Subject: Lunar rover for ground tests

Hello,

We are a lunar mission team's test group and need a four-wheeled rover prototype for drivers and software people to practise with before flight hardware exists. We will build four a year ourselves.

It must drive 500 m on one charge at 6 cm/s, reach 8 cm/s, and climb a firm 40° slope. With two diagonally opposite wheels standing 90 mm above the other two, all four must still carry weight. Keep 110 mm clear under the belly. It travels in a crate of 620 × 510 × 420 mm inside and may weigh 12.5 kg.

The operator sees through a stereo camera pair, at least 130 mm apart and 300 mm above ground, turning 150° each way and tilting 35° up and down. We want at least 10 W of solar charging under an overhead sun, with the cameras in place. It also charges from our 5.5 × 2.1 mm DC plugs, and talks to our 2.4 GHz Wi-Fi.

People will handle it. Allow 100 N sideways on the camera head, 50 N from a hand on the solar surface, and lifting by the body. The suspension must stand 15 N m between the body and the wheels of either side. The yard is dry basalt dust, 5 to 35 °C, never vacuum. No cable may hang outside. We need a stop button to ISO 13850, and a wheel drive must be swappable in the yard in 20 minutes.

Aim for €20,000 a rover in parts and bought items, with no expensive tooling.

Our shop welds, casts small aluminium parts, lays up composites, mills, turns, laser-cuts and folds sheet, vacuum-forms and prints plastics; suppliers do moulding, forging, gear cutting, heat treatment, grinding, anodising, plating and circuit boards.

Regards,
Test operations

**Design reasoning**

**What the yard asks of the rover**

1. **Load cases.** At the 12.5 kg limit the rover weighs 123 N. On 40° the pull is 123 × sin 40° = 79 N. If the two downhill wheels do all the work on a 75 mm radius, each needs 79 × 0.075 / 2 = 3.0 N m. The handling cases are 100 N on the head, 50 N on the panel and 15 N m at either side's suspension.

2. **Footprint.** Wheels of 150 mm on a 400 mm wheelbase make 550 mm. A 380 mm track with 76 mm wheels makes 456 mm. Both leave room in the crate.

**Keeping four wheels down**

3. **Two rockers, averaged.** A rigid chassis would lift a wheel on the 90 mm case. Six wheels would follow the ground better, but two more wheels and gearmotors add 2 × (0.41 + 0.25) = 1.3 kg before any legs. My parts tally is already 11.4 kg, so that breaks the limit and costs two more drives. Instead each side's wheels hang on one rocker. The 90 mm case swings each by asin(90/400) = 13°, so I allow 15° each way.

4. **Mitre gears inside the body.** The body must sit at the rockers' mean angle. A balance bar over the roof would have its joints in the dust, and there are only 10 mm between roof and solar board. Four bought mitre gears fit a 76 mm square housing, away from dust. Under 15 N m each of the two idlers takes 2 × 7.5 / 0.0155 = 970 N on its bush. That is 6.5 MPa on average and 22 MPa at the edge, since the load lies 6 mm off the bush's middle.

5. **Rocker structure.** 15 N m is 75 N at one wheel. The 16 × 2 mm 6061 tube sees 75 × 180 / 275 = 49 MPa at the pivot boss. The pivot shaft is hollow for cables and has a window where they leave. Treated there as a slit tube, it sees 15,000 × 3 / 252 = 180 MPa in shear. That is above what 6061 stands (about 160 MPa), so the shaft is tempered 420 stainless.

6. **End of swing.** A lever on each shaft lands flat on rubber at 15°, and on a metal rim at 17°. The rocker would touch the solar panel at about 20°.

**Driving and turning**

7. **Skid steering.** Four steering motors would cost money and mass. In a turn on the spot a wheel cannot push harder than it grips. With friction of 0.9 and even weight that is 0.9 × 31 = 28 N, or 2.1 N m, which the drives have anyway. The rim is crowned so that its edges drag less.

8. **Hub drive.** A 22 mm brushless motor on a 369:1 planetary gearhead gives 3 N m at 0.7 A. The driver's 1 A limit gives 0.02 × 369 × 0.6 = 4.4 N m, just inside the gearhead's 4.5 N m continuous rating. At 76°/s the rover does 10 cm/s.

9. **No weight on the gearhead.** The axle has its own two 6902 bearings, and the hub is a bell that reaches over them. The wheel's middle plane then falls between the middles of the two bearings. A lip seal runs on a hardened sleeve, behind a dust ring with 0.5 mm gap over greased grooves.

**Seeing, and gathering sun**

10. **Head on a mast.** The lenses stand 156 mm apart and 338 mm up. Pan turns ±170° through a 2:1 belt, rated 0.5 N m; tilt turns ±40° through 2:1 spur gears, rated 0.3 N m. A 0.9 kg head 10 mm out of balance asks under 0.1 N m of either, plus the felt rings' drag. A 100 N push loads the pan bearings, 37 mm apart, with 247 N and 147 N.

11. **Flat panel above the roof.** Cells on the 278 × 122 mm roof would give a third of the 17 W that a 393 × 260 mm board carries: 5.6 W, short of 10. The board stands on four posts, with a 6 mm aluminium rib frame bonded under it to take a hand. Under an overhead sun the head shades some cells, so the long strings have taps for bypass diodes, which are not drawn.

**Body and power**

12. **Plate, tub and shell.** A 6 mm 6061 plate carries everything. A folded 1.5 mm tub closes it below. The faceted shell is 2.5 mm ABS, formed over one raised tool with 3° draft; folding and welding seventeen facets four times a year would cost more. Ten printed lugs join shell to tub, and ten screws release it once the panel and the camera head are off.

13. **Energy.** 500 m at 6 cm/s takes 2.3 h, so an 11.1 V, 10 Ah pack allows 48 W on average. Even up 40° all the way, the four motors share 79 × 0.075 = 5.9 N m, which takes 1.3 A or 15 W. The 5 V supply for computer and cameras takes 15 W at its full 3 A, the light strip 5 W, the controller 1 W, and the four braking relays 0.6 W together. That makes 37 W and leaves 11 W for pan, tilt and losses.

14. **Stopping.** The button opens both a relay and a transistor in the motor supply. It also clears a latch, so releasing it starts nothing. Its head stands about 7 mm past the panel's edge, where a palm finds it.

15. **Cables.** Each wheel's lead climbs inside its leg, runs through the bar and the pivot shaft, and parts at a plug in the rocker's flange. The cameras' leads run through the tilt shaft, then down the pan spindle with the head's other leads.

**Making four a year**

- Turned 6061: drive housings, noses, posts, mast and camera pods.
- Milled: legs, end fittings, pivot blocks, differential housing and plate in 6061; wheels (turned first) and stop levers in 7075.
- Laser-cut 5052, folded where needed: tub, mast bridge, battery tray and strap, panel frame.
- Steel: 420 for pivot shafts and ground seal sleeves, 303 for the idler pin and tilt pinion. The tilt gear is brass.
- Printed ABS: shell lugs, cable collars, the duct for the panel's lead and the stop button's yellow plate.
- Bought: gearmotors, servo, bearings, seals, mitre gears, belt drive, cameras, cells, battery, computer, motor drivers with their braking relays, charger and sensors. Circuit boards are made outside.

**Putting it together**

1. Build the differential aside and screw it to the plate. Add stops and pivots.
2. Fit boards, battery, panel posts and the mast with its pan drive.
3. Screw on the tub, then the rockers, wired and tested on the bench, and the hub drives.
4. Screw the lugs to the tub, lower the shell onto the posts' shoulders and bond it to the lugs. The tub is the jig.
5. Add wheels, panel and camera head.

For service, a hub drive comes off by four cover screws and the plug beneath.

**Check against the brief**

- Crate: met, 550 × 456 × 375 mm.
- Mass: met on paper. The design mass is 10 kg; my tally (body 5.48, rockers 3.4, wheels 1.64, head 0.9) comes to 11.4 kg. Weigh the first one.
- 500 m at 6 cm/s: met by calculation, 37 W of the 48 W allowed. Top speed: met, 10 cm/s.
- 40° slope: torque met, but narrowly: 2.7 N m at 11.4 kg, and 3.0 at the mass limit, against 3 N m rated and 4.4 at the peak. Grip needs friction of 0.84, to be tested. There is no brake, so parking there is also to be tested. With the motors only cut by the stop button, the rover could run down at someone, so each motor driver carries a relay that shorts the motor's windings when the button is pressed or power fails. Its coil is fed apart from the motor supply, which a motor driven downhill could keep alive. How fast the rover then still creeps, and how long the contacts last, is to be tested.
- Opposite wheels 90 mm up: met, 103 mm at 15°.
- Belly: met, 130 mm under the screw heads. The hub drives beside the wheels clear only 50 mm.
- Cameras: met, 156 mm apart for 130, 338 mm up for 300, ±170° for 150° and ±40° for 35°. Gear backlash leaves about 0.6° of play in tilt.
- Solar 10 W: about 13 W estimated with the head's shadow, to be tested.
- 15 N m: met by calculation. The gear's key is pressed hardest, 2,500 N on 8 × 1.5 mm, or 208 MPa, where C45 yields at about 300.
- 100 N on the head: strength met for a push along its tube while the rover is held. The mast's sheet bridge sees 50 × 84 / 67.5 = 62 MPa beside its windows, and 5052 yields at about 190. Standing free the rover tips over first, at 112 × 190 / 338 = 63 N. Staying up would take a track of 2 × 100 × 338 / 112 = 604 mm, too wide for the crate, so I ask the test group: is 100 N on a held rover enough? A push on one camera turns the head with 100 × 0.078 = 7.8 N m, against 2 N m at most from its servo. That stays open: the spindle pulley needs a slipping hub, which isn't in the model yet, and then a test. The sheet bridge under the mast should sway about 0.5 mm, to be tested.
- 50 N on the panel: the ribs stand it at the middle of the rear edge, with 70 MPa of the same 190. The cells there, and the corners, are to be tested.
- Lifting by the body: under 4 MPa in a lug if only two carry. The bond is to be tested.
- Dust: sealed at every shaft, life to be tested. ABS and rubber suit the yard's temperatures, not vacuum. How warm battery and boards get in the closed, dark shell at 35 °C isn't shown; that heat balance has to be worked out before release.
- Charging plug and Wi-Fi: met, by a 5.5 × 2.1 mm socket and a 2.4 GHz antenna. The socket takes 24 V at most, so I ask the test group for its supply's voltage. No outside cables: met. The panel's lead would cross about 30 mm of open air under the board, so a printed duct, 23 mm across and bonded to the shell, encloses it up to 1 mm below the board. Stop button: the dark shell alone would miss ISO 13850's yellow background, so a yellow plate of 46 × 46 mm lies behind the button. It shows 2 mm above the button's head, where the wall ends, and 8 mm or more elsewhere. The button's function is to be tested, and its circuit's performance level, at least c by that standard, is still to be calculated.
- Drive swap in 20 minutes: to be tested.
- €20,000: not costed; a priced parts list must settle it before release. Skid steering, four wheels, bought gears and the single forming tool serve it.

design.py (build123d, millimetres) builds the pieces and their assembly, and ends with product, the parts list, where each made piece names the folder of its shop programs. Its other words: bodies: what moves as one, the first standing still; joins: how the copies of a body hold; joints: a tree, each at 0 in the pose drawn; stops: copies that meet at the end of a range; couples: gears, screws, belts and cables; rolls: how it runs on the floor; cables: drawn only; order: each copy with the way it comes from, and how far; show: about six seconds of the product at work; along: threaded on before the wire is fixed; in_place: wound, tied or threaded where it sits; yearly: how many are made in a year; spec: the ratings, loads, sizes and flows of such a product; drives: what moves each axis. Part 1 of 4:

FILE: design.py
"""Four-wheeled lunar rover prototype: two rockers on a mitre-gear differential, four hub drives and a pan-tilt stereo head.
The nose points to -x, the left side to -y; the rocker axis lies over the origin."""
from functools import cache
from math import acos, asin, atan2, cos, degrees, pi, radians, sin, sqrt, tan

from build123d import *


# Skeleton
WHEEL_D, WHEEL_W = 150, 76
WHEELBASE, TRACK = 400, 380
AXLE_Z, PIVOT_Z, TILT_Z = WHEEL_D / 2, 178, 338
ROCKER_Y, MAST_X, POD_Y = 133, -106, 78
SWING, PAN, TILT = 15, 170, 40  # degrees each way
SIDES = (-1, 1)  # left, right
CORNERS = {"left front": (-1, -1), "left rear": (1, -1), "right front": (-1, 1), "right rear": (1, 1)}


def bolt_circle(d, count, start=45):
    return [(d / 2 * cos(radians(start + 360 * k / count)), d / 2 * sin(radians(start + 360 * k / count))) for k in range(count)]


def four(dx, dy, x=0, y=0):
    return [(x + i * dx / 2, y + j * dy / 2) for j in SIDES for i in SIDES]


def two(dx, x=0, y=0):
    return [(x + i * dx / 2, y) for i in SIDES]


# Fits, threads and bearings
SLIP, TIGHT, SNUG, EDGE, LEAD = 0.04, 0.01, 0.02, 0.3, 0.5  # play of a pilot, oversize of a k6 journal, undersize of an N7 seat, broken edge, lead-in
PITCH = {1.6: 0.35, 2: 0.4, 2.5: 0.45, 3: 0.5, 4: 0.7}
CLEAR = {1.6: 1.8, 2: 2.4, 2.5: 2.9, 3: 3.4, 4: 4.5}
SINK = {3: 6.72, 4: 8.96}  # ISO 10642 heads
B6902, B6804, B6801 = (15, 28, 7), (20, 32, 7), (12, 21, 5)  # bore, outside, width
CIRCLIP = {15: (14.3, 1, 1.1), 20: (19, 1.2, 1.3)}  # DIN 471: groove diameter, thickness, groove width
SMALL_THREAD = 5  # depth of blind M1.6 and M2 threads
SHOULDER = 3  # a housing's bore narrows by this behind a bearing

# Wheel, from its middle plane outward
RIM_D, RIM_EDGE_D, RIM_T = 134, 126, 1.5
GROUSERS, GROUSER_T, GROUSER_EDGE_D, GROUSER_ROOT = 16, 2, 135, 4
SPOKES, SPOKE_T, SPOKE_W, SPOKE_R, SPOKE_FILLET = 6, 3, (14, 9), (37, 60), 5.5  # count and taper
HUB_D, HUB_BORE, HUB_WALL, HUB_FACE = 70, 66, 19, 24
HUB_BOSS_D, HUB_PLAY, HUB_RECESS_D, HUB_SEAT, HUB_TOP, HUB_PILOT = 51, 0.2, 46, 27, 30, 20
WHEEL_SCREWS = bolt_circle(36, 6, 0)
CAP_FLANGE_D, CAP_FLANGE_T, CAP_D, CAP_H, CAP_T = 72, 3, 55, 12, 2
CAP_SCREWS = bolt_circle(61, 3, 45)
DUST_T, DUST_SPIGOT, DUST_SKIRT, GREASE_GROOVE = 1.5, 5, 11.5, (1.5, 1)  # dust ring; width and depth of the grooves under it

# Hub drive; names in _Y are distances from the rover's middle plane
DRIVE_D, DRIVE_BORE, DRIVE_SPIGOT, SPIGOT_H = 50, 33, 36, 2
DRIVE_PCD = 42
DRIVE_SCREWS = bolt_circle(DRIVE_PCD, 4)
NOSE_ANGLES, AXLE_NOTCH = (30, 150, 210, 330), 7
NOSE_SCREWS = [bolt_circle(DRIVE_PCD, 1, a)[0] for a in NOSE_ANGLES]
COVER_H, COVER_T = 21, 2
GEARHEAD_Y, GEARHEAD_PILOT, GEARHEAD_SHAFT, GEARHEAD_FLAT = 178, 16, 6, 2.5
GEARHEAD_SCREWS = bolt_circle(26, 4, 0)
GEARHEAD_L, WHEEL_MOTOR_L, WHEEL_MOTOR_R, WHEEL_CABLE = 40, 70, 11, 3
MOTOR_PLUG_R, MOTOR_SOCKET, MOTOR_PLUG = 13, (9, 4.4, 6), (7, 3.6, 4)  # width, height, length
HOUSING_WALL, NOSE_PILOT, NOSE_RECESS = 3, 34, 1.5
NOSE_Y = GEARHEAD_Y + HOUSING_WALL + NOSE_RECESS
NOSE_D, NOSE_FLANGE_T, SEAL_W = 35, 4, 4
WHEEL_BEARING_Y = (184, 200)
SEAL_Y = WHEEL_BEARING_Y[1] + B6902[2]
AXLE_Y, AXLE_SEAL_D, AXLE_FLANGE_D, AXLE_FLANGE_T, AXLE_GRIP, AXLE_BORE = 181.5, 18, 44, 5, 15, 9
AXLE_SCREW_Y = 194  # set screw on the gearhead's flat, behind a plug screw in the bearing nose
AXLE_FACE = TRACK / 2 + HUB_SEAT - AXLE_Y
AXLE_L = AXLE_FACE + 2.5

# Rocker
LEG_W, LEG_T, LEG_H, FORK_H, TONGUE_T = 20, 16, 81, 14, 9
LEG_SCREWS = two(12, y=LEG_H - FORK_H / 2)
FORK_ROOT, FORK_PLAY, LEG_NUT = 1, 0.1, (7, 3.2)  # root radius; the tongue's play until the bolts are tight; ISO 4032 M4: across flats, height
LEG_CABLE, CONDUIT_BORE, CONDUIT_L, EYE_NOTCH_W, EYE_NOTCH_R = 6, 5, 75, 8, 22
DROP = PIVOT_Z - AXLE_Z
BAR_D, BAR_WALL, BAR_L = 16, 2, 422
BAR_PLUG_D, BAR_PLUG_L = 11.7, 7.5
SOCKET_D = BAR_D + 0.1  # takes the tube as drawn
FITTING_D, FITTING_X, FITTING_TOP, WAIST_X, PIN_X, PIN_HOLE = 20, (-8, 12), 9.2, -5, 6.5, 4.2
BOSS_D, BOSS_H, BOSS_SLIT, BOSS_CABLE, BOSS_RECESS = 40, 24, 1, 10, 2.5
BOSS_SCREWS = four(14, 25)
BOSS_PIN_L, BOSS_PIN_HOLE, BOSS_MOUTH = 16, 3.05, 19

# Pivots and differential
FLANGE_Y, FLANGE_T = ROCKER_Y - BOSS_H / 2, 5
SHAFT_Y, SHAFT_NECK, SHAFT_BORE, WINDOW_Y, WINDOW_L, WINDOW_W = 14, 19, 9, 76, 13, 8.6
BLOCK_Y, BLOCK_T, BLOCK_W, BLOCK_SCREW_X, BLOCK_DOWEL_X = 91, 11, 46, 16, 6
RETAINER_Y = BLOCK_Y + BLOCK_T
RETAINER_D, RETAINER_T, RETAINER_SCREWS = 45, 4, bolt_circle(36, 4)
RETAINER_FOOT, RETAINER_WELL = 5.7, 7
FELT_T, PIVOT_GASKET_R, PIVOT_GASKET_T = 2, 16, 6
COLLAR_D, COLLAR_BORE, COLLAR_L, COLLAR_SPOUT, COLLAR_MOUTH = 20, 15.3, 17, 13, (8.4, 9)
ROCKER_SOCKET_L, ROCKER_PLUG_L, ROCKER_PLUG_NOSE = 10, 4, (8, 3)
LEVER_Y, LEVER_T, LEVER_L, LEVER_TOP = 58, 10, 80, 11
BUFFER_D, BUFFER_H, BUFFER_STUD, STOP_POST_H, BUFFERS = 15, 8, 10, 17, four(52, 2 * LEVER_Y)
STOP_CUP_D, STOP_CUP_BORE, STOP_CUP_H = 21, 18, 6.7  # the lever lands on the rim at 17 degrees
MITRE_M, MITRE_Z, MITRE_BORE, MITRE_BACK, MITRE_SCREW = 1.5, 24, 12, 28, 24
KEY_W, KEY_L, KEY_Y, KEY_DEPTH, KEYWAY = 4, 12, 21, 2.5, 1.8  # DIN 6885, for 15 N m
DIFF_W, DIFF_ROOM, DIFF_R, DIFF_TOP, LID_T = 76, (58, 49), 12, 200, 3
MITRE_HUB, HUB_SEAT_PLAY, KEY_NOTCH = 26, 0.2, (8, 12)  # width and depth of the notch over a side gear's set screw
DIFF_SCREWS, DIFF_DOWELS = four(59, 59), two(67)
IDLER_PIN_D, BUSH_L, DOWEL_D, DOWEL_L, FLAT = 10, 15, 3, 12, 0.5
DOWEL_FIT, FLOATING_SEAT = DOWEL_D - 0.03, B6902[1] + SLIP / 2
PIVOT_BEARING_Y = (DIFF_W / 2 - B6902[2], RETAINER_Y - B6902[2])

# Body
BODY_X, BODY_L, BODY_W, BODY_CUT = -4, 450, 230, (64, 56)
ROOF_L, ROOF_W, ROOF_CUT = 278, 122, (16, 14)
BELLY_Z, SKIRT_Z, CREASE_Z, ROOF_Z = 132, 149, 201, 250
SHELL_T, SHELL_R = 2.5, 6
CORE_CREASE = CREASE_Z - SHELL_R / 2
DRAFT = 3  # the walls lean in to leave the forming tool
PIVOT_SLOT = 22  # behind the shaft's flange
SHEET_T, TUB_INSET, TUB_H = 1.5, 5, 30
GASKET, GASKET_Z = (3, 4), 160
STRIP_H, STRIP_T, STRIP_Z = 7, 7, 145.5
STRIP_LEAD_Y, LEAD_HOLE = 34, 4
BADGE, BADGE_UP = (34, 94, 2), 52  # its middle lies so far up the nose's slope
PORT_Y, PORT_Z, PORT_D, PORT_T, PORT_THREAD, PORT_L, PORT_BORE, PORT_GLASS = 37, 174, 20, 2.5, 12, 12, 8, 12
TAIL_Z, TAIL = 181, {"Charging socket": (-45, 8), "Main switch": (-22, 16), "Stop button": (30, 16), "Antenna": (-25, 6)}  # y, thread
ANTENNA_UP, GROMMET_UP = 30, 52  # so far up the tail's slope
MUSHROOM_D, MUSHROOM_H = 30, 30  # the stop button stands out past the panel's edge
BUTTON_PLATE, BUTTON_PLATE_BORE, BUTTON_PLATE_DROP = (46, 46, 1), 21, 6  # its middle lies so far below the button's, as the wall ends above
WASHER_T, WASHER_GAP, BOND = 0.5, 0.4, 0.1  # sealing washer free and squeezed, the badge's glue line
LUG_X, LUG_W, LUG_SCREW = (-150, -40, 40, 150), 12, 13.5
LUGS = [(x, side * BODY_W / 2, 90 + 90 * side) for side in SIDES for x in LUG_X] + [(end * BODY_L / 2, 0, 90 * end) for end in SIDES]
LUG_SCREWS = [(x - LUG_SCREW * sin(radians(a)), y + LUG_SCREW * cos(radians(a))) for x, y, a in LUGS]

# Solar panel
PANEL_X, PANEL_Z, PANEL_T = -150, 260, 2
CELL, CELL_GAP, CELL_CROP, CELL_T = (23, 43), 0.5, 4.5, 0.6  # pitch along and across
ROWS, SHORT_ROWS, STRINGS, PANEL_RIM, NOTCH_D, NOTCH_L = 17, 14, 6, 1, 72, 70
PANEL_L, PANEL_W = ROWS * CELL[0] + 2 * PANEL_RIM, STRINGS * CELL[1] + 2 * PANEL_RIM
STRING_Y = [(k - (STRINGS - 1) / 2) * CELL[1] for k in range(STRINGS)]
POST_D, POSTS = 10, [(PANEL_X + PANEL_RIM + row * CELL[0], side * CELL[1]) for row in (5, 11) for side in SIDES]
PANEL_LEAD, GROMMET_D, POST_GROMMET_D, GROMMET_LIP, POST_NECK = (180, 22), 8, 11, 1.5, 7
DUCT_D, DUCT_BORE, DUCT_X = 23, 20, 3  # round the panel's lead; its axis lies so far behind the grommet
RIB_W, RIB_H, RIB_INSET, RIB_R, PANEL_HOLE = 8, 6, 20, 6, 3.2  # frame under the panel

# Frame and electrics
FRAME_Z, FRAME_T, FRAME_L, FRAME_W, FRAME_EAR = BELLY_Z + SHEET_T, 6, 408, 190, 106
DECK_Z = FRAME_Z + FRAME_T
WINDOW_R = 8
FRAME_WINDOWS = [(-178, 0, 34, 84), (-96, 0, 64, 104), (68, 0, 30, 136), (145, 0, 56, 104), (0, -57, 34, 26), (0, 57, 34, 26)]  # x, y, length, width
TUB_SCREWS = four(376, 108, BODY_X) + [(0, side * 80) for side in SIDES]
BLOCK_SCREWS, BLOCK_DOWELS = (four(2 * x, 2 * BLOCK_Y + BLOCK_T) for x in (BLOCK_SCREW_X, BLOCK_DOWEL_X))
SPACER_H, BOARD_T, BOARD_HOLE = 6, 1.6, 2.7
BOARD_Z = DECK_Z + SPACER_H
COMPUTER_X, COMPUTER_Y, COMPUTER_HOLES = -178, -10, four(49, 58, 0, -10)  # Raspberry Pi hole pattern
CONTROL_X, CONTROL, CONTROL_HOLES = -96, (88, 90), four(80, 82)
POWER_X, POWER, POWER_HOLES = 68, (54, 128), four(46, 120)
CONTROL_PLUGS = {"left front": (-16, -39), "left rear": (16, -39), "right front": (-16, 39), "right rear": (16, 39), "power": (38, 20), "inertial": (38, 0), "rocker": (38, -20),
                 "computer": (-38, -22), "pan sensor": (-38, -6), "servo": (22, 27), "tilt motor": (-20, 27), "tilt sensor": (-22, -27), "sun": (-38, 14)}
POWER_PLUGS = {"battery": (21, -46), "switch": (21, -12), "charger": (9, -26), "stop": (22, 4), "lights": (22, 16), "controller": (-22, 2), "computer": (0, 58),
               "left front": (-21, -51), "left rear": (-21, -43), "right rear": (-21, -35), "right front": (-21, -27)}
MODULE, MODULE_PITCH, MODULE_BASE, MODULE_Y = (44, 24, 12), 38, 3, 83
RELAY, RELAY_X = (11, 20, 12), 10  # braking relay, on a wheel driver's motor socket
DRIVERS = [(CONTROL_X + end * 25, side * MODULE_Y) for end, side in CORNERS.values()]
CHARGER = (70, -MODULE_Y)
MODULE_SCREWS = [p for x, y in DRIVERS + [CHARGER] for p in two(MODULE_PITCH, x, y)]
IMU_SCREWS = two(22)
SENSOR, SENSOR_SCREWS, SENSOR_GAP = (17, 10, 4), [(7, -6), (7, 6)], 1
MAGNET_D, MAGNET_T = {13: 17, 15: 21, 20: 27}, 3
BATTERY_X, BATTERY, PAD_T, PAD_GAP = 145, (62, 160, 36), 3, 2
STRAP_W, STRAP_L, TRAY_H, STRAP_HOLE, STRAP_SCREWS = 40, 98, 16, 3.6, four(88, 26)
CHEEK_H = 12

# Mast
BRIDGE_X, BRIDGE_W, BRIDGE_FOOT, BRIDGE_Z, BRIDGE_T = (-37, 60), 102, 19, 243, 3  # from the pan axis
BRIDGE_R, BRIDGE_WINDOW, BRIDGE_PILOT, BRIDGE_HOLE, BRIDGE_SCREWS = 4, (52, 64), 36.3, 4.8, four(70, 128, sum(BRIDGE_X) / 2)
MAST_D, MAST_FLANGE_D, MAST_FLANGE_T, MAST_PILOT, SEAM_Z, GAP = 50, 66, 11, 36, 286, 0.5
MAST_SCREWS = bolt_circle(57, 4)
MAST_OPENING, MAST_GASKET_D, MAST_GASKET_T = 68, 74, 6
MAST_LIP = 3  # the base rises so far inside the neck's skirt
PAN_FELT_Z = SEAM_Z + MAST_LIP - FELT_T
PAN_BEARING_Z = (BRIDGE_Z, PAN_FELT_Z - B6804[2])
STOP_PIN_L, STOP_PIN_IN, PAN_STOP_R, PAN_STOP_Z = 20, 6, 24, 231
SPINDLE_Z, SPINDLE_BORE, SPINDLE_SEAL_D, SPINDLE_HUB_D, SPINDLE_HUB_H = 198, 12, 23, 45, 14
NECK_Z, NECK_TOP, NECK_BORE, NECK_SEAT = SEAM_Z + GAP, 326, 24, 17.5
CONNECTOR_Z, CONNECTOR_FLANGE, CONNECTOR_ENDS, CONNECTOR_SCREWS = NECK_Z + SPINDLE_HUB_H, (23, 1.5), (-8, 11), two(18)
NECK_ANGLES, SADDLE_SCREWS = (0, 110, 240), bolt_circle(34, 2, 90)  # uneven, so that the head goes on one way only
BELT_PITCH, BELT_W, PULLEY_TEETH, SERVO_X, PULLEY_SCREW, BELT_Z = 2, 6, (60, 30), 44, 3, 7.5  # GT2, 180 long
SERVO, SERVO_Y, SERVO_SHAFT, SERVO_SHAFT_L = (20, 40, 26), 10, 6, 15
SERVO_SCREWS = four(12, 30, SERVO_X, SERVO_Y)

# Head
TUBE_D, TUBE_BORE, TUBE_L, TUBE_CABLE = 54, 44, 84, 16
PLATE_D, PLATE_T, PLATE_ANGLES = 46, 9, (-65, 65)
PLATE_Y = TUBE_L / 2 - PLATE_T
DOME_Y, DOME_D, DOME_H, DOME_HUB, DOME_NECK, DOME_SCREW = TUBE_L / 2 + GAP, 53, 12.5, 14.5, 22, 3
TILT_STOPS, FINGER_Y, FINGER_L = [bolt_circle(32, 1, 180 + side * (TILT + 14))[0] for side in SIDES], 21, 14
TILT_BORE, TILT_MIDDLE, TILT_WINDOW = 7, 13, (20, 6)
SPUR_M, SPUR_TEETH, SPUR_W, SPUR_BACKLASH = 0.5, (40, 20), 4, 0.05
GEAR_HUB, PINION_HUB, MOTOR_SHAFT = (18, 5), (8.5, 3.5), 3  # diameter, length
MOTOR_X = SPUR_M * sum(SPUR_TEETH) / 2
BRACKET_H, BRACKET_T, BRACKET_GAP, BRACKET_SCREWS, MOTOR_SCREWS, MOTOR_PILOT = 12, 2, 17, [(12, -12), (12, 12)], bolt_circle(9, 2, 90), 4.1
BRACKET_HOLE = 2.1  # close on its two screws, which set the gears' centres
POD_D, POD_REAR_D, POD_SHOULDER, POD_END, POD_FLAT, POD_BORE, POD_MOUTH = 44, 31, 12, 18, 19, 18, 38
BEZEL_THREAD, POD_CAP_THREAD, FINE, RELIEF, RELIEF_DEPTH = 42, 28, 0.75, 1.5, 0.6
BEZEL_D, BEZEL_L, BEZEL_LIP, APERTURE, GLASS_D, GLASS_T, POD_CAP_L, THREAD_L = 45, 10, 1.5, 38, 40, 2, 19, 6.5
POD_SCREW_X, CAMERA_SCREWS = 14, bolt_circle(22.5, 2, 90)
POD_NOTCH_W, POD_NOTCH_R, CAMERA_PLUG = 6, 12, (7, 6, 3)
TILT_SHAFT_L = 2 * POD_Y - POD_BORE
SUN_BLOCK, SUN_Y, SUN_SEAT, SUN_D, SUN_SCREWS = (16, 36, 9), 14, 25.5, 8, four(9, 28)
SUN_HOLE = 6  # passes the sensor's plug
CROWN_SEAM = (1.5, 0.6)


# Sketches and holes

def C(size):
    return chamfer, size


def R(size):
    return fillet, size


def outline(corners, plane=Plane.XY):
    """A closed sketch through (u, v) corners; a third entry, C(size) or R(size), breaks that corner."""
    points = [c[:2] for c in corners]
    if sum(a[0] * b[1] - b[0] * a[1] for a, b in zip(points, points[1:] + points[:1])) < 0:
        points.reverse()
    with BuildSketch(plane, mode=Mode.PRIVATE) as drawn:
        Polygon(*points, align=None)
        for u, v, *breaks in corners:
            for kind, size in breaks:
                kind(drawn.vertices().sort_by_distance((u, v, 0))[0], size)
    return drawn.sketch


def half_section(*corners):
    """(radius, z) corners of a turned piece."""
    return outline(corners, Plane.XZ)


def octagon(length, width, cut, inset=0):
    """Corners of the body's plan, counter-clockwise, moved in all round by inset."""
    slope = atan2(cut[1], cut[0])
    x, y = length / 2 - inset, width / 2 - inset
    a, b = length / 2 - cut[0] - inset * tan(slope / 2), width / 2 - cut[1] - inset * tan(pi / 4 - slope / 2)
    return [(-x, -b), (-a, -y), (a, -y), (x, -b), (x, b), (a, y), (-a, y), (-x, b)]


def hat(width, height, foot, t, r, plane):
    """A top-hat section in sheet of thickness t, bent at a radius of r."""
    y = width / 2
    right = [(y, height, R(r + t)), (y, t, R(r)), (y + foot, t), (y + foot, 0), (y - t, 0, R(r + t)), (y - t, height - t, R(r))]
    return outline(right + [(-u, *rest) for u, *rest in reversed(right)], plane)


def tooth_gap(module, teeth, backlash, plane=Plane.XY, size=1):
    """One gap of a 20 degree involute gear, on the x axis."""
    pitch, angle = module * teeth / 2, radians(20)
    base, root, top = pitch * cos(angle), pitch - 1.25 * module, pitch + 1.2 * module
    flank = []
    for k in range(6):
        r = max(base, root) + (top - max(base, root)) * k / 5
        half = (pi * module / 2 + backlash) / (2 * pitch) + tan(acos(base / r)) - acos(base / r) - tan(angle) + angle
        flank.append((size * r * cos(half), size * r * sin(half)))
    foot = [tuple(v * root / base for v in flank[0])] if root < base else []
    with BuildSketch(plane, mode=Mode.PRIVATE) as gap:
        with BuildLine():
            for side in SIDES:
                Spline([(x, side * y) for x, y in flank])
            for ends in ([flank[0]] + foot, [flank[-1]]):
                Polyline(ends + [(x, -y) for x, y in reversed(ends)])
        make_face()
    return gap.sketch


def above(points, z=0):
    return [Pos(x, y, z) for x, y in points]


def below(points, z=0):
    return [Pos(x, y, z) * Rot(180, 0, 0) for x, y in points]


def radial(r, z, angles=(0,)):
    return [Rot(0, 0, a) * Pos(r, 0, z) * Rot(0, 90, 0) for a in angles]


def sensor_holes(bore, angle):
    """Screws of an angle sensor that stands at that angle beside the ring magnet on a shaft."""
    r, a = MAGNET_D[bore] / 2 + SENSOR_GAP, radians(angle)
    return [((r + x) * cos(a) - y * sin(a), (r + x) * sin(a) + y * cos(a)) for x, y in SENSOR_SCREWS]


ON, UNDER = (Align.CENTER, Align.CENTER, Align.MIN), (Align.CENTER, Align.CENTER, Align.MAX)


def drilled(places, d, depth, point=False):
    """Holes down from each place; a blind one ends in the drill's point."""
    with Locations(*places):
        Cylinder(d / 2, depth, align=UNDER, mode=Mode.SUBTRACT)
        if point:
            with Locations((0, 0, -depth)):
                Cone(0, d / 2, 0.3 * d, align=UNDER, mode=Mode.SUBTRACT)


def tapped(places, m, depth):
    """Blind threads, drilled two pitches deeper."""
    drilled(places, m, depth)
    drilled(places, m - PITCH[m], depth + 2 * PITCH[m], point=True)


def coned(places, across, angle=90):
    """The mouths of holes, opened to so much across."""
    slope = tan(radians(angle / 2))
    with Locations(*(p * Pos(0, 0, 1) for p in places)):
        Cone(0, across / 2 + slope, across / 2 / slope + 1, align=UNDER, mode=Mode.SUBTRACT)


def countersunk(places, m, depth):
    drilled(places, CLEAR[m], depth)
    coned(places, SINK[m])


# Wheels and hub drives

HUB_INSIDE = [(HUB_PILOT / 2, HUB_SEAT, C(LEAD)), (HUB_RECESS_D / 2, HUB_SEAT), (HUB_RECESS_D / 2, HUB_WALL, C(LEAD)), (HUB_BORE / 2, HUB_WALL), (HUB_BORE / 2, -SPOKE_T / 2, C(LEAD))]


def wheel_web():
    """The bell-shaped hub and its tapered spokes."""
    rim, web, boss = (RIM_D - RIM_T) / 2, SPOKE_T / 2, (HUB_BOSS_D - HUB_PLAY) / 2
    inner, outer = SPOKE_R[0] - 2, SPOKE_R[1] + 1
    with BuildPart() as centre:
        revolve(half_section(*HUB_INSIDE, (rim, -web), (rim, web), (HUB_D / 2, web), (HUB_D / 2, HUB_FACE), (boss, HUB_FACE), (boss, HUB_TOP), (HUB_PILOT / 2, HUB_TOP)), Axis.Z)
        with BuildSketch() as windows:
            Circle(SPOKE_R[1])
            Circle(SPOKE_R[0], mode=Mode.SUBTRACT)
            with PolarLocations(0, SPOKES, 90):
                Polygon((inner, -SPOKE_W[0] / 2), (outer, -SPOKE_W[1] / 2), (outer, SPOKE_W[1] / 2), (inner, SPOKE_W[0] / 2), align=None, mode=Mode.SUBTRACT)
            fillet([v for e in windows.edges().filter_by(GeomType.LINE) for v in e.vertices()], SPOKE_FILLET)
        extrude(amount=SPOKE_T, both=True, mode=Mode.SUBTRACT)
    return centre.part


def make_wheel():
    half, centre = WHEEL_W / 2, wheel_web()
    with BuildPart() as wheel:
        with BuildSketch(Plane.XZ):  # crowned rim
            with BuildLine():
                arcs = [ThreePointArc((RIM_EDGE_D / 2 - t, -half), (RIM_D / 2 - t, 0), (RIM_EDGE_D / 2 - t, half)) for t in (0, RIM_T)]
                for end in (0, 1):
                    Line(arcs[0] @ end, arcs[1] @ end)
            make_face()
        revolve(axis=Axis.Z)
        with BuildSketch(*(Plane.XZ.rotated((0, 0, 360 * k / GROUSERS)) for k in range(GROUSERS))):
            with BuildLine():
                tip = ThreePointArc((GROUSER_EDGE_D / 2, -half), (WHEEL_D / 2, 0), (GROUSER_EDGE_D / 2, half))
                root = ThreePointArc(((RIM_EDGE_D - RIM_T) / 2, -half), ((RIM_D - RIM_T) / 2, 0), ((RIM_EDGE_D - RIM_T) / 2, half))
                for end in (0, 1):
                    Line(tip @ end, root @ end)
            make_face()
        extrude(amount=GROUSER_T / 2, both=True)
        fillet([e for e in wheel.edges() if e.length > WHEEL_W and abs((e @ 0.5).length - RIM_D / 2) < 0.1], GROUSER_ROOT)
        add(centre)
        drilled(above(WHEEL_SCREWS, HUB_TOP), CLEAR[3], HUB_TOP - HUB_SEAT)
        drilled(above(CAP_SCREWS, HUB_FACE), 2.5, HUB_FACE - HUB_WALL)
    return wheel.part


def make_hub_cap():
    with BuildPart() as cap:
        revolve(half_section((HUB_BOSS_D / 2, 0, C(LEAD)), (CAP_FLANGE_D / 2, 0, C(EDGE)), (CAP_FLANGE_D / 2, CAP_FLANGE_T, R(1.5)), (CAP_D / 2, CAP_FLANGE_T), (CAP_D / 2, CAP_H, R(5)),
                             (0, CAP_H), (0, CAP_H - CAP_T), (HUB_BOSS_D / 2, CAP_H - CAP_T, R(3))), Axis.Z)
        drilled(above(CAP_SCREWS, CAP_FLANGE_T), CLEAR[2.5], CAP_FLANGE_T)
    return cap.part


def make_dust_ring():
    """It shuts the hub's bell, and runs with a narrow gap round the greased grooves of nose and housing."""
    bore, spigot = DRIVE_D / 2 + GAP, HUB_BORE / 2 + 0.03
    with BuildPart() as shield:
        revolve(half_section((bore, -DUST_SKIRT, C(LEAD)), (bore + DUST_T, -DUST_SKIRT), (bore + DUST_T, -DUST_T), (HUB_D / 2, -DUST_T), (HUB_D / 2, 0), (spigot, 0),
                             (spigot, DUST_SPIGOT, C(LEAD)), (spigot - DUST_T, DUST_SPIGOT), (spigot - DUST_T, 0), (bore, 0)), Axis.Z)
    return shield.part


SLEEVE_L = AXLE_Y + AXLE_FACE - AXLE_FLANGE_T - SEAL_Y


def seal_sleeve_section(stock=0):
    bore, track = (B6902[0] - TIGHT) / 2 - stock, AXLE_SEAL_D / 2 + stock
    return half_section(*((r, z, C(EDGE + stock)) for r, z in ((bore, 0), (track, 0), (track, SLEEVE_L), (bore, SLEEVE_L))))


def make_seal_sleeve():
    """The lip's hardened and ground track, between the axle's flange and its outer bearing."""
    with BuildPart() as sleeve:
        revolve(seal_sleeve_section(), Axis.Z)
    return sleeve.part


def make_hub_axle():
    journal, flange = (B6902[0] + TIGHT) / 2, AXLE_FACE - AXLE_FLANGE_T
    groove_d, _, groove_w = CIRCLIP[B6902[0]]
    clip, pilot = WHEEL_BEARING_Y[0] - AXLE_Y, (HUB_PILOT - SLIP) / 2
    with BuildPart() as axle:
        revolve(half_section((0, 0), (journal, 0, C(EDGE)), (journal, clip - groove_w), (groove_d / 2, clip - groove_w), (groove_d / 2, clip), (journal, clip),
                             (journal, flange), (AXLE_FLANGE_D / 2, flange, C(EDGE)), (AXLE_FLANGE_D / 2, AXLE_FACE, C(EDGE)),
                             (pilot, AXLE_FACE), (pilot, AXLE_L, C(LEAD)), (0, AXLE_L)), Axis.Z)
        drilled([Pos(0, 0, AXLE_L)], AXLE_BORE, AXLE_L - AXLE_GRIP, point=True)
        with BuildSketch():  # D-bore for the gearhead's flatted shaft
            Circle(GEARHEAD_SHAFT / 2)
            split(bisect_by=Plane.YZ.offset(GEARHEAD_FLAT), keep=Keep.BOTTOM)
        extrude(amount=AXLE_GRIP, mode=Mode.SUBTRACT)
        drilled(radial(journal, AXLE_SCREW_Y - AXLE_Y), 3, journal)
        drilled(above(WHEEL_SCREWS, AXLE_FACE), 3, AXLE_FLANGE_T)
        with BuildSketch(Plane.XY.offset(flange)):  # notches that let the nose's screws and their key pass
            with Locations(*(Rot(0, 0, a) * Pos((DRIVE_PCD + AXLE_NOTCH) / 2, 0) for a in NOSE_ANGLES)):
                SlotCenterToCenter(AXLE_NOTCH, AXLE_NOTCH)
        extrude(amount=AXLE_FLANGE_T, mode=Mode.SUBTRACT)
    return axle.part


def grease_groove(z):
    """Corners of a groove in the drive's barrel, from z up."""
    (width, depth), r = GREASE_GROOVE, DRIVE_D / 2
    return [(r, z), (r - depth, z), (r - depth, z + width), (r, z + width)]


NOSE_GROOVE = (NOSE_FLANGE_T - GREASE_GROOVE[0]) / 2


def make_bearing_nose():
    seat, land, pilot = (B6902[1] - SNUG) / 2, (B6902[1] - SHOULDER) / 2, (NOSE_PILOT - SLIP) / 2
    low, inner, outer, top = 0.2 - NOSE_RECESS, WHEEL_BEARING_Y[0] + B6902[2] - NOSE_Y, WHEEL_BEARING_Y[1] - NOSE_Y, SEAL_Y + SEAL_W - NOSE_Y
    with BuildPart() as nose:
        revolve(half_section((seat, low, C(LEAD)), (pilot, low, C(EDGE)), (pilot, 0), (DRIVE_D / 2, 0, C(EDGE)), *grease_groove(NOSE_GROOVE), (DRIVE_D / 2, NOSE_FLANGE_T, C(EDGE)), (NOSE_D / 2, NOSE_FLANGE_T),
                             (NOSE_D / 2, top, C(LEAD)), (seat, top, C(LEAD)), (seat, outer), (land, outer), (land, inner), (seat, inner)), Axis.Z)
        drilled(above(NOSE_SCREWS, NOSE_FLANGE_T), CLEAR[3], NOSE_FLANGE_T)
        drilled(radial(NOSE_D / 2, AXLE_SCREW_Y - NOSE_Y), 4, NOSE_D / 2)
    return nose.part


HOUSING_Y = ROCKER_Y + LEG_T / 2
HOUSING_L, HOUSING_THREAD = NOSE_Y - HOUSING_Y, 7.5
HOUSING_GROOVE = HOUSING_L - 2 * GREASE_GROOVE[0]


def make_drive_housing():
    spigot, floor = (DRIVE_SPIGOT - SLIP) / 2, GEARHEAD_Y - HOUSING_Y
    with BuildPart() as housing:
        revolve(half_section((DRIVE_BORE / 2, -SPIGOT_H, C(EDGE)), (spigot, -SPIGOT_H, C(LEAD)), (spigot, 0), (DRIVE_D / 2, 0, C(EDGE)),
                             *grease_groove(HOUSING_GROOVE), (DRIVE_D / 2, HOUSING_L, C(EDGE)), (NOSE_PILOT / 2, HOUSING_L, C(EDGE)),
                             (NOSE_PILOT / 2, floor + HOUSING_WALL), (GEARHEAD_PILOT / 2, floor + HOUSING_WALL), (GEARHEAD_PILOT / 2, floor, C(EDGE)), (DRIVE_BORE / 2, floor)), Axis.Z)
        countersunk(above(GEARHEAD_SCREWS, floor + HOUSING_WALL), 3, HOUSING_WALL)
        tapped(above(NOSE_SCREWS, HOUSING_L) + below(DRIVE_SCREWS), 3, HOUSING_THREAD)
    return housing.part


def make_drive_cover():
    spigot = (DRIVE_SPIGOT - SLIP) / 2
    with BuildPart() as cover:
        revolve(half_section((0, -COVER_H), (DRIVE_D / 2, -COVER_H, C(LEAD)), (DRIVE_D / 2, 0, C(EDGE)), (spigot, 0), (spigot, SPIGOT_H, C(LEAD)), (DRIVE_BORE / 2, SPIGOT_H, C(EDGE)),
                             (DRIVE_BORE / 2, COVER_T - COVER_H), (0, COVER_T - COVER_H)), Axis.Z)
        drilled(below(DRIVE_SCREWS, -COVER_H), CLEAR[3], COVER_H)
        drilled(below(DRIVE_SCREWS, -COVER_H), 6, 3)
    return cover.part


# Rockers

EYE_NOTCH_H = (LEG_T + EYE_NOTCH_W) / 2


def make_leg():
    """The eye lies on the wheel's axis, z; the stem rises along y. Two bolts draw both cheeks onto the tongue."""
    with BuildPart() as leg:
        with BuildSketch() as plan:
            Circle(DRIVE_D / 2)
            Rectangle(LEG_W, LEG_H, align=(Align.CENTER, Align.MIN))
            fillet(plan.vertices().filter_by_position(Axis.Y, 1, DRIVE_D / 2), 7)
        extrude(amount=LEG_T / 2, both=True)
        Hole(DRIVE_SPIGOT / 2)
        chamfer([e for e in leg.edges().filter_by(GeomType.CIRCLE) if abs(e.radius - DRIVE_SPIGOT / 2) < 0.01], EDGE)
        drilled(above(DRIVE_SCREWS, LEG_T / 2), CLEAR[3], LEG_T)
        cheek = [(LEG_H - FORK_H, TONGUE_T / 2, R(FORK_ROOT)), (LEG_H - LEAD, TONGUE_T / 2), (LEG_H, TONGUE_T / 2 + LEAD)]
        extrude(outline(cheek + [(y, -z, *rest) for y, z, *rest in reversed(cheek)], Plane.YZ), LEG_W, both=True, mode=Mode.SUBTRACT)
        drilled(above(LEG_SCREWS, LEG_T / 2), PIN_HOLE, LEG_T)
        drilled(radial(LEG_H, 0, [90]), LEG_CABLE, LEG_H)
        coned(radial(LEG_H - FORK_H, 0, [90]), LEG_CABLE + 2 * LEAD)
        with BuildSketch(Plane.XY.offset(-LEG_T / 2)):  # room for the cable's bend toward the motor's tail
            SlotOverall(EYE_NOTCH_R, EYE_NOTCH_W, rotation=90, align=(Align.MIN, Align.CENTER))
        extrude(amount=EYE_NOTCH_H, mode=Mode.SUBTRACT)
    return leg.part


PIN_THREAD = 9.5


def make_end_fitting():
    """The origin lies on the bar's axis over the leg; x points to the bar's end."""
    foot, ledge, thick = LEG_H - FORK_H - DROP, LEG_H - DROP, TONGUE_T - FORK_PLAY
    with BuildPart() as fitting:
        with BuildSketch(Plane.YZ.offset(-LEG_W / 2)) as end:
            Circle(FITTING_D / 2)
            Rectangle(thick, -foot, align=(Align.CENTER, Align.MAX))
            fillet(end.vertices().filter_by_position(Axis.Y, -FITTING_D / 2, -1), 4.5)
            chamfer(end.vertices().group_by(Axis.Y)[0], FORK_ROOT)
            with Locations((0, FITTING_TOP)):
                Rectangle(FITTING_D, 2, align=(Align.CENTER, Align.MIN), mode=Mode.SUBTRACT)
        extrude(amount=FITTING_X[1] + LEG_W / 2)
        under = -FITTING_D / 2 - 1
        waist = [(-LEG_W / 2, ledge), (WAIST_X, ledge), (WAIST_X, under), (FITTING_X[0], under), (FITTING_X[0], FITTING_D), (-LEG_W / 2, FITTING_D)]
        back = [(LEG_W / 2, foot), (FITTING_X[1], foot), (FITTING_X[1], under), (LEG_W / 2, under)]
        for step in (waist, back):
            extrude(outline(step, Plane.XZ), FITTING_D, both=True, mode=Mode.SUBTRACT)
        drilled(radial(-FITTING_X[0], 0, [180]), SOCKET_D, (BAR_L - WHEELBASE) / 2 - FITTING_X[0])
        coned(radial(-FITTING_X[0], 0, [180]), SOCKET_D + 2 * EDGE)
        drilled(below([(0, 0)], foot), LEG_CABLE, -foot)
        drilled([Pos(PIN_X, 0, FITTING_TOP)], PIN_HOLE, FITTING_TOP)
        tapped([Pos(PIN_X, 0, 0)], 4, BAR_D / 2 + PIN_THREAD)
        drilled([Pos(x, -thick / 2, y - DROP) * Rot(90, 0, 0) for x, y in LEG_SCREWS], PIN_HOLE, thick)
    return fitting.part


def make_rocker_bar():
    with BuildPart() as bar:
        with BuildSketch(Plane.YZ):
            Circle(BAR_D / 2)
            Circle(BAR_D / 2 - BAR_WALL, mode=Mode.SUBTRACT)
        extrude(amount=BAR_L / 2, both=True)
        chamfer(bar.edges().filter_by(GeomType.CIRCLE).group_by(SortBy.RADIUS)[-1], LEAD)
        drilled(above(two(WHEELBASE + 2 * PIN_X), BAR_D / 2), PIN_HOLE, BAR_D)
        drilled(below(two(WHEELBASE), -BAR_D / 2), LEG_CABLE, BAR_D / 2)
        drilled(radial(BAR_D / 2, 0, [90]), BOSS_CABLE, BAR_D / 2)
        drilled(above([(0, 0)], BAR_D / 2), BOSS_PIN_HOLE, BAR_D / 2)
    return bar.part


BAR_PLUG_X = (BAR_L - WHEELBASE) / 2 - BAR_PLUG_L


def make_bar_plug():
    """Bonded into the tube's end, it bears the cross screw's squeeze."""
    with BuildPart() as plug:
        Cylinder(BAR_PLUG_D / 2, BAR_PLUG_L, align=ON)
        chamfer(plug.edges().filter_by(GeomType.CIRCLE), EDGE)
        drilled(radial(BAR_PLUG_D / 2, PIN_X - BAR_PLUG_X), PIN_HOLE, BAR_PLUG_D)
    return plug.part


def pivot_boss_section():
    return half_section((0, BOSS_RECESS), (B6902[0] / 2, BOSS_RECESS), (B6902[0] / 2, 0, C(LEAD)), (BOSS_D / 2, 0, C(LEAD)), (BOSS_D / 2, BOSS_H, R(1.5)), (0, BOSS_H))


def make_pivot_boss():
    """The two lower screws cross the slit and clamp the bar; a pin from above keeps it from twisting."""
    with BuildPart() as boss:
        revolve(pivot_boss_section(), Axis.Z)
        drilled(radial(BOSS_D / 2, BOSS_H / 2), SOCKET_D, BOSS_D)
        coned(radial(BOSS_D / 2, BOSS_H / 2, [0, 180]), BOSS_MOUTH, 60)
        drilled(below([(0, 0)]), BOSS_CABLE, BOSS_H / 2)
        drilled(radial(BOSS_D / 2, BOSS_H / 2, [90]), DOWEL_FIT, BOSS_D / 2)
        drilled(above(BOSS_SCREWS, BOSS_H), CLEAR[4], BOSS_H)
        drilled(above(BOSS_SCREWS, BOSS_H), 7.5, 4)
        with Locations((0, -BOSS_D / 2, BOSS_H / 2)):
            Box(BOSS_D, BOSS_D, BOSS_SLIT, mode=Mode.SUBTRACT)
    return boss.part


# Pivots and differential

SHAFT_GROOVES = (PIVOT_BEARING_Y[0] + B6902[2], PIVOT_BEARING_Y[1] - CIRCLIP[15][2])
SHAFT_END = FLANGE_Y + SPIGOT_H


def pivot_shaft_section():
    """Bar tempered to 800 MPa. The outer bearing locates it; the inner one floats in the differential housing."""
    stub, slide, journal = (MITRE_BORE - SLIP) / 2, (B6902[0] - SLIP) / 2, (B6902[0] + TIGHT) / 2
    groove_d, _, width = CIRCLIP[B6902[0]]
    grooves = [p for z, r in zip(SHAFT_GROOVES, (slide, journal)) for p in ((slide, z), (groove_d / 2, z), (groove_d / 2, z + width), (r, z + width))]
    return half_section((0, SHAFT_Y), (stub, SHAFT_Y, C(LEAD)), (stub, MITRE_BACK), (slide, MITRE_BACK, C(EDGE)), *grooves, (journal, RETAINER_Y), (SHAFT_NECK / 2, RETAINER_Y, C(LEAD)),
                        (SHAFT_NECK / 2, FLANGE_Y - FLANGE_T), (BOSS_D / 2, FLANGE_Y - FLANGE_T, C(EDGE)), (BOSS_D / 2, FLANGE_Y, C(LEAD)), (slide, FLANGE_Y), (slide, SHAFT_END, C(LEAD)), (0, SHAFT_END))


def make_pivot_shaft():
    """The origin is the apex of its mitre gear."""
    journal = B6902[0] / 2
    with BuildPart() as shaft:
        revolve(pivot_shaft_section(), Axis.Z)
        drilled([Pos(0, 0, SHAFT_END)], SHAFT_BORE, SHAFT_END - WINDOW_Y + WINDOW_L / 2, point=True)
        drilled([Pos(0, 0, SHAFT_END)], BOSS_CABLE, ROCKER_SOCKET_L)
        drilled(above(BOSS_SCREWS, FLANGE_Y), 4, FLANGE_T)
        drilled(radial(journal, LEVER_Y, [90]), PIN_HOLE, 2 * journal)
        for floor, z, length, across in ((0, WINDOW_Y, WINDOW_L, WINDOW_W), (MITRE_BORE / 2 - KEY_DEPTH, KEY_Y, KEY_L, KEY_W)):  # cable window, keyseat
            with BuildSketch(Plane((0, floor, z), (0, 0, 1), (0, 1, 0))):
                SlotOverall(length, across)
            extrude(amount=journal, mode=Mode.SUBTRACT)
    return shaft.part


FOOT_THREAD, DOWEL_HOLE = 10, 8


def make_pivot_block():
    foot = DECK_Z - PIVOT_Z
    with BuildPart() as block:
        with BuildSketch():
            Circle(BLOCK_W / 2)
            Rectangle(BLOCK_W, -foot, align=(Align.CENTER, Align.MAX))
            Circle((B6902[1] - SHOULDER) / 2, mode=Mode.SUBTRACT)
        extrude(amount=BLOCK_T)
        drilled([Pos(0, 0, BLOCK_T)], B6902[1] - SNUG, B6902[2])
        chamfer(block.faces().sort_by(Axis.Z)[-1].inner_wires()[0].edges(), LEAD)
        drilled(above(RETAINER_SCREWS, BLOCK_T), 3, BLOCK_T)
        tapped(below(sensor_holes(B6902[0], 90)), 2, SMALL_THREAD)
        sole = Pos(0, foot, BLOCK_T / 2) * Rot(90, 0, 0)
        tapped([sole * p for p in above(two(2 * BLOCK_SCREW_X))], 4, FOOT_THREAD)
        drilled([sole * p for p in above(two(2 * BLOCK_DOWEL_X))], DOWEL_D + SLIP / 2, DOWEL_HOLE, point=True)
    return block.part


GASKET_SEAT = Pos(0, -PIVOT_GASKET_R, RETAINER_FOOT) * Rot(-DRAFT, 0, 0) * Pos(0, PIVOT_GASKET_R)


def bearing_retainer_section():
    felt, bore = (B6902[1] - SHOULDER) / 2, SHAFT_NECK / 2 + GAP
    return half_section((felt, 0, C(EDGE)), (RETAINER_D / 2, 0, C(EDGE)), (RETAINER_D / 2, RETAINER_FOOT), (bore, RETAINER_FOOT), (bore, FELT_T + GAP), (felt, FELT_T + GAP))


def make_bearing_retainer():
    """Above the tub's rim its face leans with the shell's wall, so that the gasket is squeezed evenly."""
    section = bearing_retainer_section()
    with BuildPart() as retainer:
        revolve(section, Axis.Z)
        split(bisect_by=Plane(GASKET_SEAT), keep=Keep.BOTTOM)
        drilled(above(RETAINER_SCREWS, RETAINER_FOOT), RETAINER_WELL, RETAINER_FOOT - RETAINER_T)
        with Locations(*above(RETAINER_SCREWS, RETAINER_T)):
            CounterSinkHole(CLEAR[3] / 2, SINK[3] / 2, RETAINER_T, 90)
    return retainer.part


def lever_sole(x):
    """The underside of an arm, which lies flat on its buffer at the end of the swing."""
    return (DECK_Z + STOP_POST_H + BUFFER_H - PIVOT_Z + x * sin(radians(SWING))) / cos(radians(SWING))


LEVER_FOOT = lever_sole(LEVER_T / 2)


def make_stop_lever():
    right = [(LEVER_T / 2, LEVER_TOP, R(6)), (LEVER_L / 2, 2, R(2)), (LEVER_L / 2, lever_sole(LEVER_L / 2), R(1)), (LEVER_T / 2, LEVER_FOOT, R(6))]
    with BuildPart() as lever:
        extrude(outline(right + [(-u, *rest) for u, *rest in reversed(right)]), LEVER_T / 2, both=True)
        Hole(B6902[0] / 2)
        coned([Pos(0, 0, LEVER_T / 2)], B6902[0] + 2 * LEAD)
        drilled(radial(LEVER_TOP, 0, [90]), PIN_HOLE, LEVER_TOP)
        drilled(radial(0, 0, [90]), 4, -LEVER_FOOT)
    return lever.part


def make_stop_post():
    """Tapped through, for the frame's screw and the buffer's stud. The cup leaves the rubber room to bulge, and its rim is the hard stop."""
    rim = STOP_POST_H + STOP_CUP_H
    with BuildPart() as post:
        revolve(half_section((2, 0), (BUFFER_D / 2, 0, C(LEAD)), (BUFFER_D / 2, STOP_POST_H - 6), (STOP_CUP_D / 2, STOP_POST_H - 2), (STOP_CUP_D / 2, rim),
                             (STOP_CUP_BORE / 2, rim), (STOP_CUP_BORE / 2, STOP_POST_H), (2, STOP_POST_H)), Axis.Z)
    return post.part


def make_cable_collar():
    """It leads the two wheel cables out of the shaft's window, so that they flex clear of its edges."""
    with BuildPart() as collar:
        with BuildSketch():
            Circle(COLLAR_D / 2)
            Rectangle(COLLAR_SPOUT, COLLAR_SPOUT, align=(Align.CENTER, Align.MIN))
            Circle(COLLAR_BORE / 2, mode=Mode.SUBTRACT)
        extrude(amount=COLLAR_L / 2, both=True)
        with BuildSketch(Plane((0, 0, 0), (1, 0, 0), (0, 1, 0))):
            RectangleRounded(*COLLAR_MOUTH, 2)
        extrude(amount=COLLAR_SPOUT, mode=Mode.SUBTRACT)
        fillet(collar.faces().sort_by(Axis.Y)[-1].inner_wires()[0].edges(), 1)
    return collar.part


def make_pivot_gasket():
    """It shuts the shell's slot, from the tub's rim up round the shaft."""
    with BuildPart() as gasket:
        with BuildSketch():
            Circle(PIVOT_GASKET_R)
            Rectangle(2 * PIVOT_GASKET_R, PIVOT_GASKET_R, align=(Align.CENTER, Align.MAX))
            Circle(SHAFT_NECK / 2 + 0.5, mode=Mode.SUBTRACT)
        extrude(amount=PIVOT_GASKET_T)
    return gasket.part


LID_THREAD = 7.5
IDLER_SCREW_X, IDLER_SCREW_WELL = (DIFF_W + DIFF_ROOM[0]) / 4, 7


def make_differential_housing():
    """Each side wall seats a side gear's hub until its shaft is in; a key through the notch above holds the keyway upright."""
    foot, top = DECK_Z - PIVOT_Z, DIFF_TOP - PIVOT_Z
    with BuildPart() as housing:
        with BuildSketch(Plane.XY.offset(foot)):
            RectangleRounded(DIFF_W, DIFF_W, DIFF_R)
            RectangleRounded(*DIFF_ROOM, 11, mode=Mode.SUBTRACT)
        extrude(amount=top - foot)
        drilled(radial(DIFF_W / 2, 0, [90]), MITRE_HUB + HUB_SEAT_PLAY, DIFF_W)
        drilled(radial(DIFF_W / 2, 0, [90, 270]), FLOATING_SEAT, B6902[2] + 1)
        chamfer([e for e in housing.edges().filter_by(GeomType.CIRCLE) if abs(abs(e.arc_center.Y) - DIFF_W / 2) < 0.01], LEAD)
        drilled(radial(DIFF_W / 2, 0), IDLER_PIN_D, DIFF_W)
        coned(radial(DIFF_W / 2, 0, [180]), IDLER_PIN_D + 2 * LEAD)
        drilled([Pos(IDLER_SCREW_X, 0, top)], 4, top)
        drilled([Pos(IDLER_SCREW_X, 0, top)], CLEAR[4], IDLER_SCREW_WELL)
        drilled([Pos(0, side * MITRE_SCREW, top) for side in SIDES], *KEY_NOTCH)
        tapped(below(DIFF_SCREWS, foot), 4, FOOT_THREAD)
        drilled(below(DIFF_DOWELS, foot), DOWEL_D + SLIP / 2, DOWEL_HOLE, point=True)
        tapped(above(DIFF_SCREWS, top), 3, LID_THREAD)
    return housing.part


def make_differential_lid():
    with BuildPart() as lid:
        with BuildSketch():
            RectangleRounded(DIFF_W, DIFF_W, DIFF_R)
        extrude(amount=LID_T)
        drilled(above(DIFF_SCREWS, LID_T), CLEAR[3], LID_T)
        drilled(above(IMU_SCREWS, LID_T), 2.5, LID_T)
    return lid.part


IDLER_FLAT = 6


def make_idler_pin():
    """It lies in both end walls of the housing, and both idlers turn on it."""
    r, half = (IDLER_PIN_D - SLIP) / 2, DIFF_W / 2
    with BuildPart() as pin:
        revolve(half_section((0, -half), (r, -half, C(1)), (r, half), (6.5, half, C(EDGE)), (6.5, half + 2, C(LEAD)), (0, half + 2)), Axis.Z)
        with Locations(*radial(IDLER_PIN_D / 2 - FLAT, -IDLER_SCREW_X, [90])):
            Box(IDLER_FLAT, IDLER_PIN_D, 1, align=ON, mode=Mode.SUBTRACT)
    return pin.part


def ring(outside, bore, height):
    with BuildPart() as plain:
        Cylinder(outside / 2, height, align=ON)
        Hole(bore / 2)
    return plain.part


FELT_GRIP = 1.2  # the felt's bore is cut so much under its shaft


def make_pivot_felt():
    return ring(B6902[1] - SHOULDER, SHAFT_NECK - FELT_GRIP, FELT_T)


def make_pan_felt():
    return ring(B6804[1], SPINDLE_SEAL_D - FELT_GRIP, FELT_T)


def make_tilt_felt():
    return ring(B6801[1], DOME_HUB - FELT_GRIP, FELT_T)


# Chassis

def shifted(points, dx, dy=0):
    return [(x + dx, y + dy) for x, y in points]


SPACERS = shifted(COMPUTER_HOLES, COMPUTER_X, COMPUTER_Y) + shifted(CONTROL_HOLES, CONTROL_X) + shifted(POWER_HOLES, POWER_X)
FRAME_THREADS = {2.5: SPACERS + MODULE_SCREWS, 3: shifted(STRAP_SCREWS, BATTERY_X), 4: TUB_SCREWS + BUFFERS + shifted(BRIDGE_SCREWS, MAST_X)}

FRAME_SCREWS, FRAME_DOWELS = DIFF_SCREWS + BLOCK_SCREWS + POSTS, DIFF_DOWELS + BLOCK_DOWELS


def make_frame():
    with BuildPart() as frame:
        with BuildSketch() as plan:
            Polygon(*shifted(octagon(FRAME_L, FRAME_W, (48, 42)), BODY_X), align=None)
            Rectangle(BLOCK_W + 4, 2 * FRAME_EAR)
            fillet(plan.vertices(), 5.4)
            for x, y, length, width in FRAME_WINDOWS:
                with Locations((x, y)):
                    RectangleRounded(length, width, WINDOW_R, mode=Mode.SUBTRACT)
        extrude(amount=FRAME_T)
        countersunk(below(FRAME_SCREWS + BUFFERS), 4, FRAME_T)
        drilled(below(FRAME_DOWELS), DOWEL_FIT, FRAME_T)
        for m, points in FRAME_THREADS.items():
            drilled(below(points), m, FRAME_T)
    return frame.part


TUB_FLOOR = octagon(BODY_L, BODY_W, BODY_CUT, TUB_INSET + 2 * SHEET_T)


def make_tub():
    t = SHEET_T
    with BuildPart() as tub:
        extrude(outline(TUB_FLOOR), t)
        for a, b in zip(TUB_FLOOR, TUB_FLOOR[1:] + TUB_FLOOR[:1]):
            along = Vector(b) - Vector(a)
            with BuildSketch(Plane(b, (along.Y, -along.X, 0), -along)):
                with Locations((0, 2 * t)):
                    Circle(2 * t)
                    Circle(t, mode=Mode.SUBTRACT)
                Rectangle(2 * t, 2 * t, align=Align.MIN, mode=Mode.INTERSECT)
                with Locations((t, 2 * t)):
                    Rectangle(t, TUB_H - 2 * t, align=Align.MIN)
            extrude(amount=along.length)
        drilled(below(shifted(TUB_SCREWS, -BODY_X)), CLEAR[4], t)
        drilled(below(LUG_SCREWS), CLEAR[3], t)
        drilled([Pos(BODY_L / 2 - TUB_INSET, STRIP_LEAD_Y, STRIP_Z - BELLY_Z) * Rot(0, 90, 0)], LEAD_HOLE, t)
    return tub.part


def lean(z):
    return (z - SKIRT_Z) * tan(radians(DRAFT))


def wall(end, y, z):
    """A place on the shell's nose (-1) or tail (1), z outward."""
    return Plane((end * (BODY_L / 2 - lean(z)), y, z - SKIRT_Z), (0, end, 0), (end * cos(radians(DRAFT)), 0, sin(radians(DRAFT)))).location


SLOPE_X = BODY_L / 2 - SHELL_R - lean(CORE_CREASE)
SLOPE = degrees(atan2(ROOF_Z - SHELL_R - CORE_CREASE, SLOPE_X - ROOF_L / 2))


def on_slope(end, y, up):
    """A place so far up the slope of the nose (-1) or tail (1), z outward."""
    return Pos(end * SLOPE_X, y, CORE_CREASE - SKIRT_Z) * Rot(0, end * SLOPE, 0) * Pos(-end * up, 0, SHELL_R)


TAIL_PLACES = {name: on_slope(1, y, ANTENNA_UP) if name == "Antenna" else wall(1, y, TAIL_Z) for name, (y, _) in TAIL.items()}
LEAD_GROMMET, POST_GROMMETS = on_slope(1, PANEL_LEAD[1], GROMMET_UP), above(shifted(POSTS, -BODY_X), ROOF_Z - SKIRT_Z)
SHELL_HOLES = ([(wall(-1, side * PORT_Y, PORT_Z), PORT_THREAD + 0.3) for side in SIDES] + [(TAIL_PLACES[name], d + 0.3) for name, (_, d) in TAIL.items()]
               + [(place, POST_GROMMET_D) for place in POST_GROMMETS] + [(LEAD_GROMMET, GROMMET_D)])


def shell_body(inset=0, skirt=0):
    """The faceted body, grown from a core by its edge radius; inset gives the room inside the shell, skirt runs it further down."""
    levels = [(octagon(BODY_L, BODY_W, BODY_CUT, SHELL_R + lean(z)), z) for z in (SKIRT_Z - SHELL_R - skirt, CORE_CREASE)] + [(octagon(ROOF_L, ROOF_W, ROOF_CUT), ROOF_Z - SHELL_R)]
    rings = [[(x, y, z - SKIRT_Z) for x, y in corners] for corners, z in levels]
    facets = [rings[0][::-1], rings[-1]] + [(low[k - 1], low[k], high[k], high[k - 1]) for low, high in zip(rings, rings[1:]) for k in range(8)]
    with BuildPart() as body:
        add(Solid(Shell([Face(Wire.make_polygon(facet)) for facet in facets])).fix())
        offset(amount=SHELL_R - inset, kind=Kind.ARC)
        split(bisect_by=Plane.XY.offset(-skirt))
    return body.part


def make_shell():
    outside, room = shell_body(), shell_body(SHELL_T)
    with BuildPart() as shell:
        add(outside)
        add(room, mode=Mode.SUBTRACT)
        drilled([Pos(MAST_X - BODY_X, 0, ROOF_Z - SKIRT_Z)], MAST_OPENING, 2 * SHELL_T)
        for place, d in SHELL_HOLES:
            drilled([place * Pos(0, 0, 1)], d, SHELL_T + 2)
        with BuildSketch(Plane.XZ):
            with Locations((-BODY_X, 0)):
                SlotCenterToCenter(2 * (PIVOT_Z - SKIRT_Z), PIVOT_SLOT, rotation=90)
        extrude(amount=BODY_W, both=True, mode=Mode.SUBTRACT)
    return shell.part


def make_shell_lug():
    """It reaches from the shell's wall over the tub's rim down to the floor; y points inward from the shell's edge."""
    low, high = BELLY_Z + TUB_H + 2, BELLY_Z + TUB_H + 20
    near, far = LUG_SCREW - 5, LUG_SCREW + 5
    with BuildPart() as lug:
        extrude(outline([(near, 0), (far, 0), (far, low + 6 - FRAME_Z), (near - 2, high - FRAME_Z), (SHELL_T + lean(high), high - FRAME_Z), (SHELL_T + lean(low), low - FRAME_Z), (near, low - FRAME_Z, R(2))], Plane.YZ), LUG_W / 2, both=True)
        drilled(below([(0, LUG_SCREW)]), 4, 8)
    return lug.part


def make_badge():
    with BuildPart() as badge:
        with BuildSketch():
            RectangleRounded(*BADGE[:2], 2)
        extrude(amount=BADGE[2])
    return badge.part


def make_button_plate():
    """The stop button's yellow background; the origin lies on the button's axis."""
    with BuildPart() as plate:
        with BuildSketch():
            with Locations((0, -BUTTON_PLATE_DROP)):
                RectangleRounded(*BUTTON_PLATE[:2], 2)
            Circle(BUTTON_PLATE_BORE / 2, mode=Mode.SUBTRACT)
        extrude(amount=BUTTON_PLATE[2])
    return plate.part


def make_lead_duct():
    """It stands on the shell's slope round the grommet, and hides the panel's lead up to the board."""
    top = PANEL_Z - 2 * GAP - SKIRT_Z - LEAD_GROMMET.position.Z
    with BuildPart() as duct:
        with Locations((DUCT_X, 0, top)):
            Cylinder(DUCT_D / 2, 2 * top, align=UNDER)
            Cylinder(DUCT_BORE / 2, 2 * top, align=UNDER, mode=Mode.SUBTRACT)
        split(bisect_by=Plane(Rot(0, SLOPE, 0) * Pos(0, 0, BOND)), keep=Keep.TOP)
    return duct.part


def make_nose_bezel():
    r, glass = PORT_THREAD / 2, PORT_GLASS / 2 + GAP
    with BuildPart() as bezel:
        revolve(half_section((PORT_BORE / 2, -PORT_L), (r, -PORT_L, C(0.7)), (r, -2), (r - 0.7, -2), (r - 0.7, 0), (PORT_D / 2, 0), (PORT_D / 2, PORT_T, R(1.5)), (glass, PORT_T), (glass, 1), (PORT_BORE / 2, 1)), Axis.Z)
    return bezel.part


TRAY_L = BATTERY[1] + 2 * (FELT_T + SHEET_T)


def make_battery_tray():
    t, y = SHEET_T, TRAY_L / 2
    right = [(y, 0, R(2 * t)), (y, TRAY_H), (y - t, TRAY_H), (y - t, t, R(t))]
    with BuildPart() as tray:
        extrude(outline(right + [(-u, *rest) for u, *rest in reversed(right)], Plane.YZ), BATTERY[0] / 2, both=True)
        Box(STRAP_L, STRAP_W, t, align=ON)
        drilled(below(STRAP_SCREWS), STRAP_HOLE, t)
    return tray.part


STRAP_SPAN, STRAP_H = BATTERY[0] + 2 * (FELT_T + SHEET_T), FELT_T + BATTERY[2] + PAD_GAP + SHEET_T
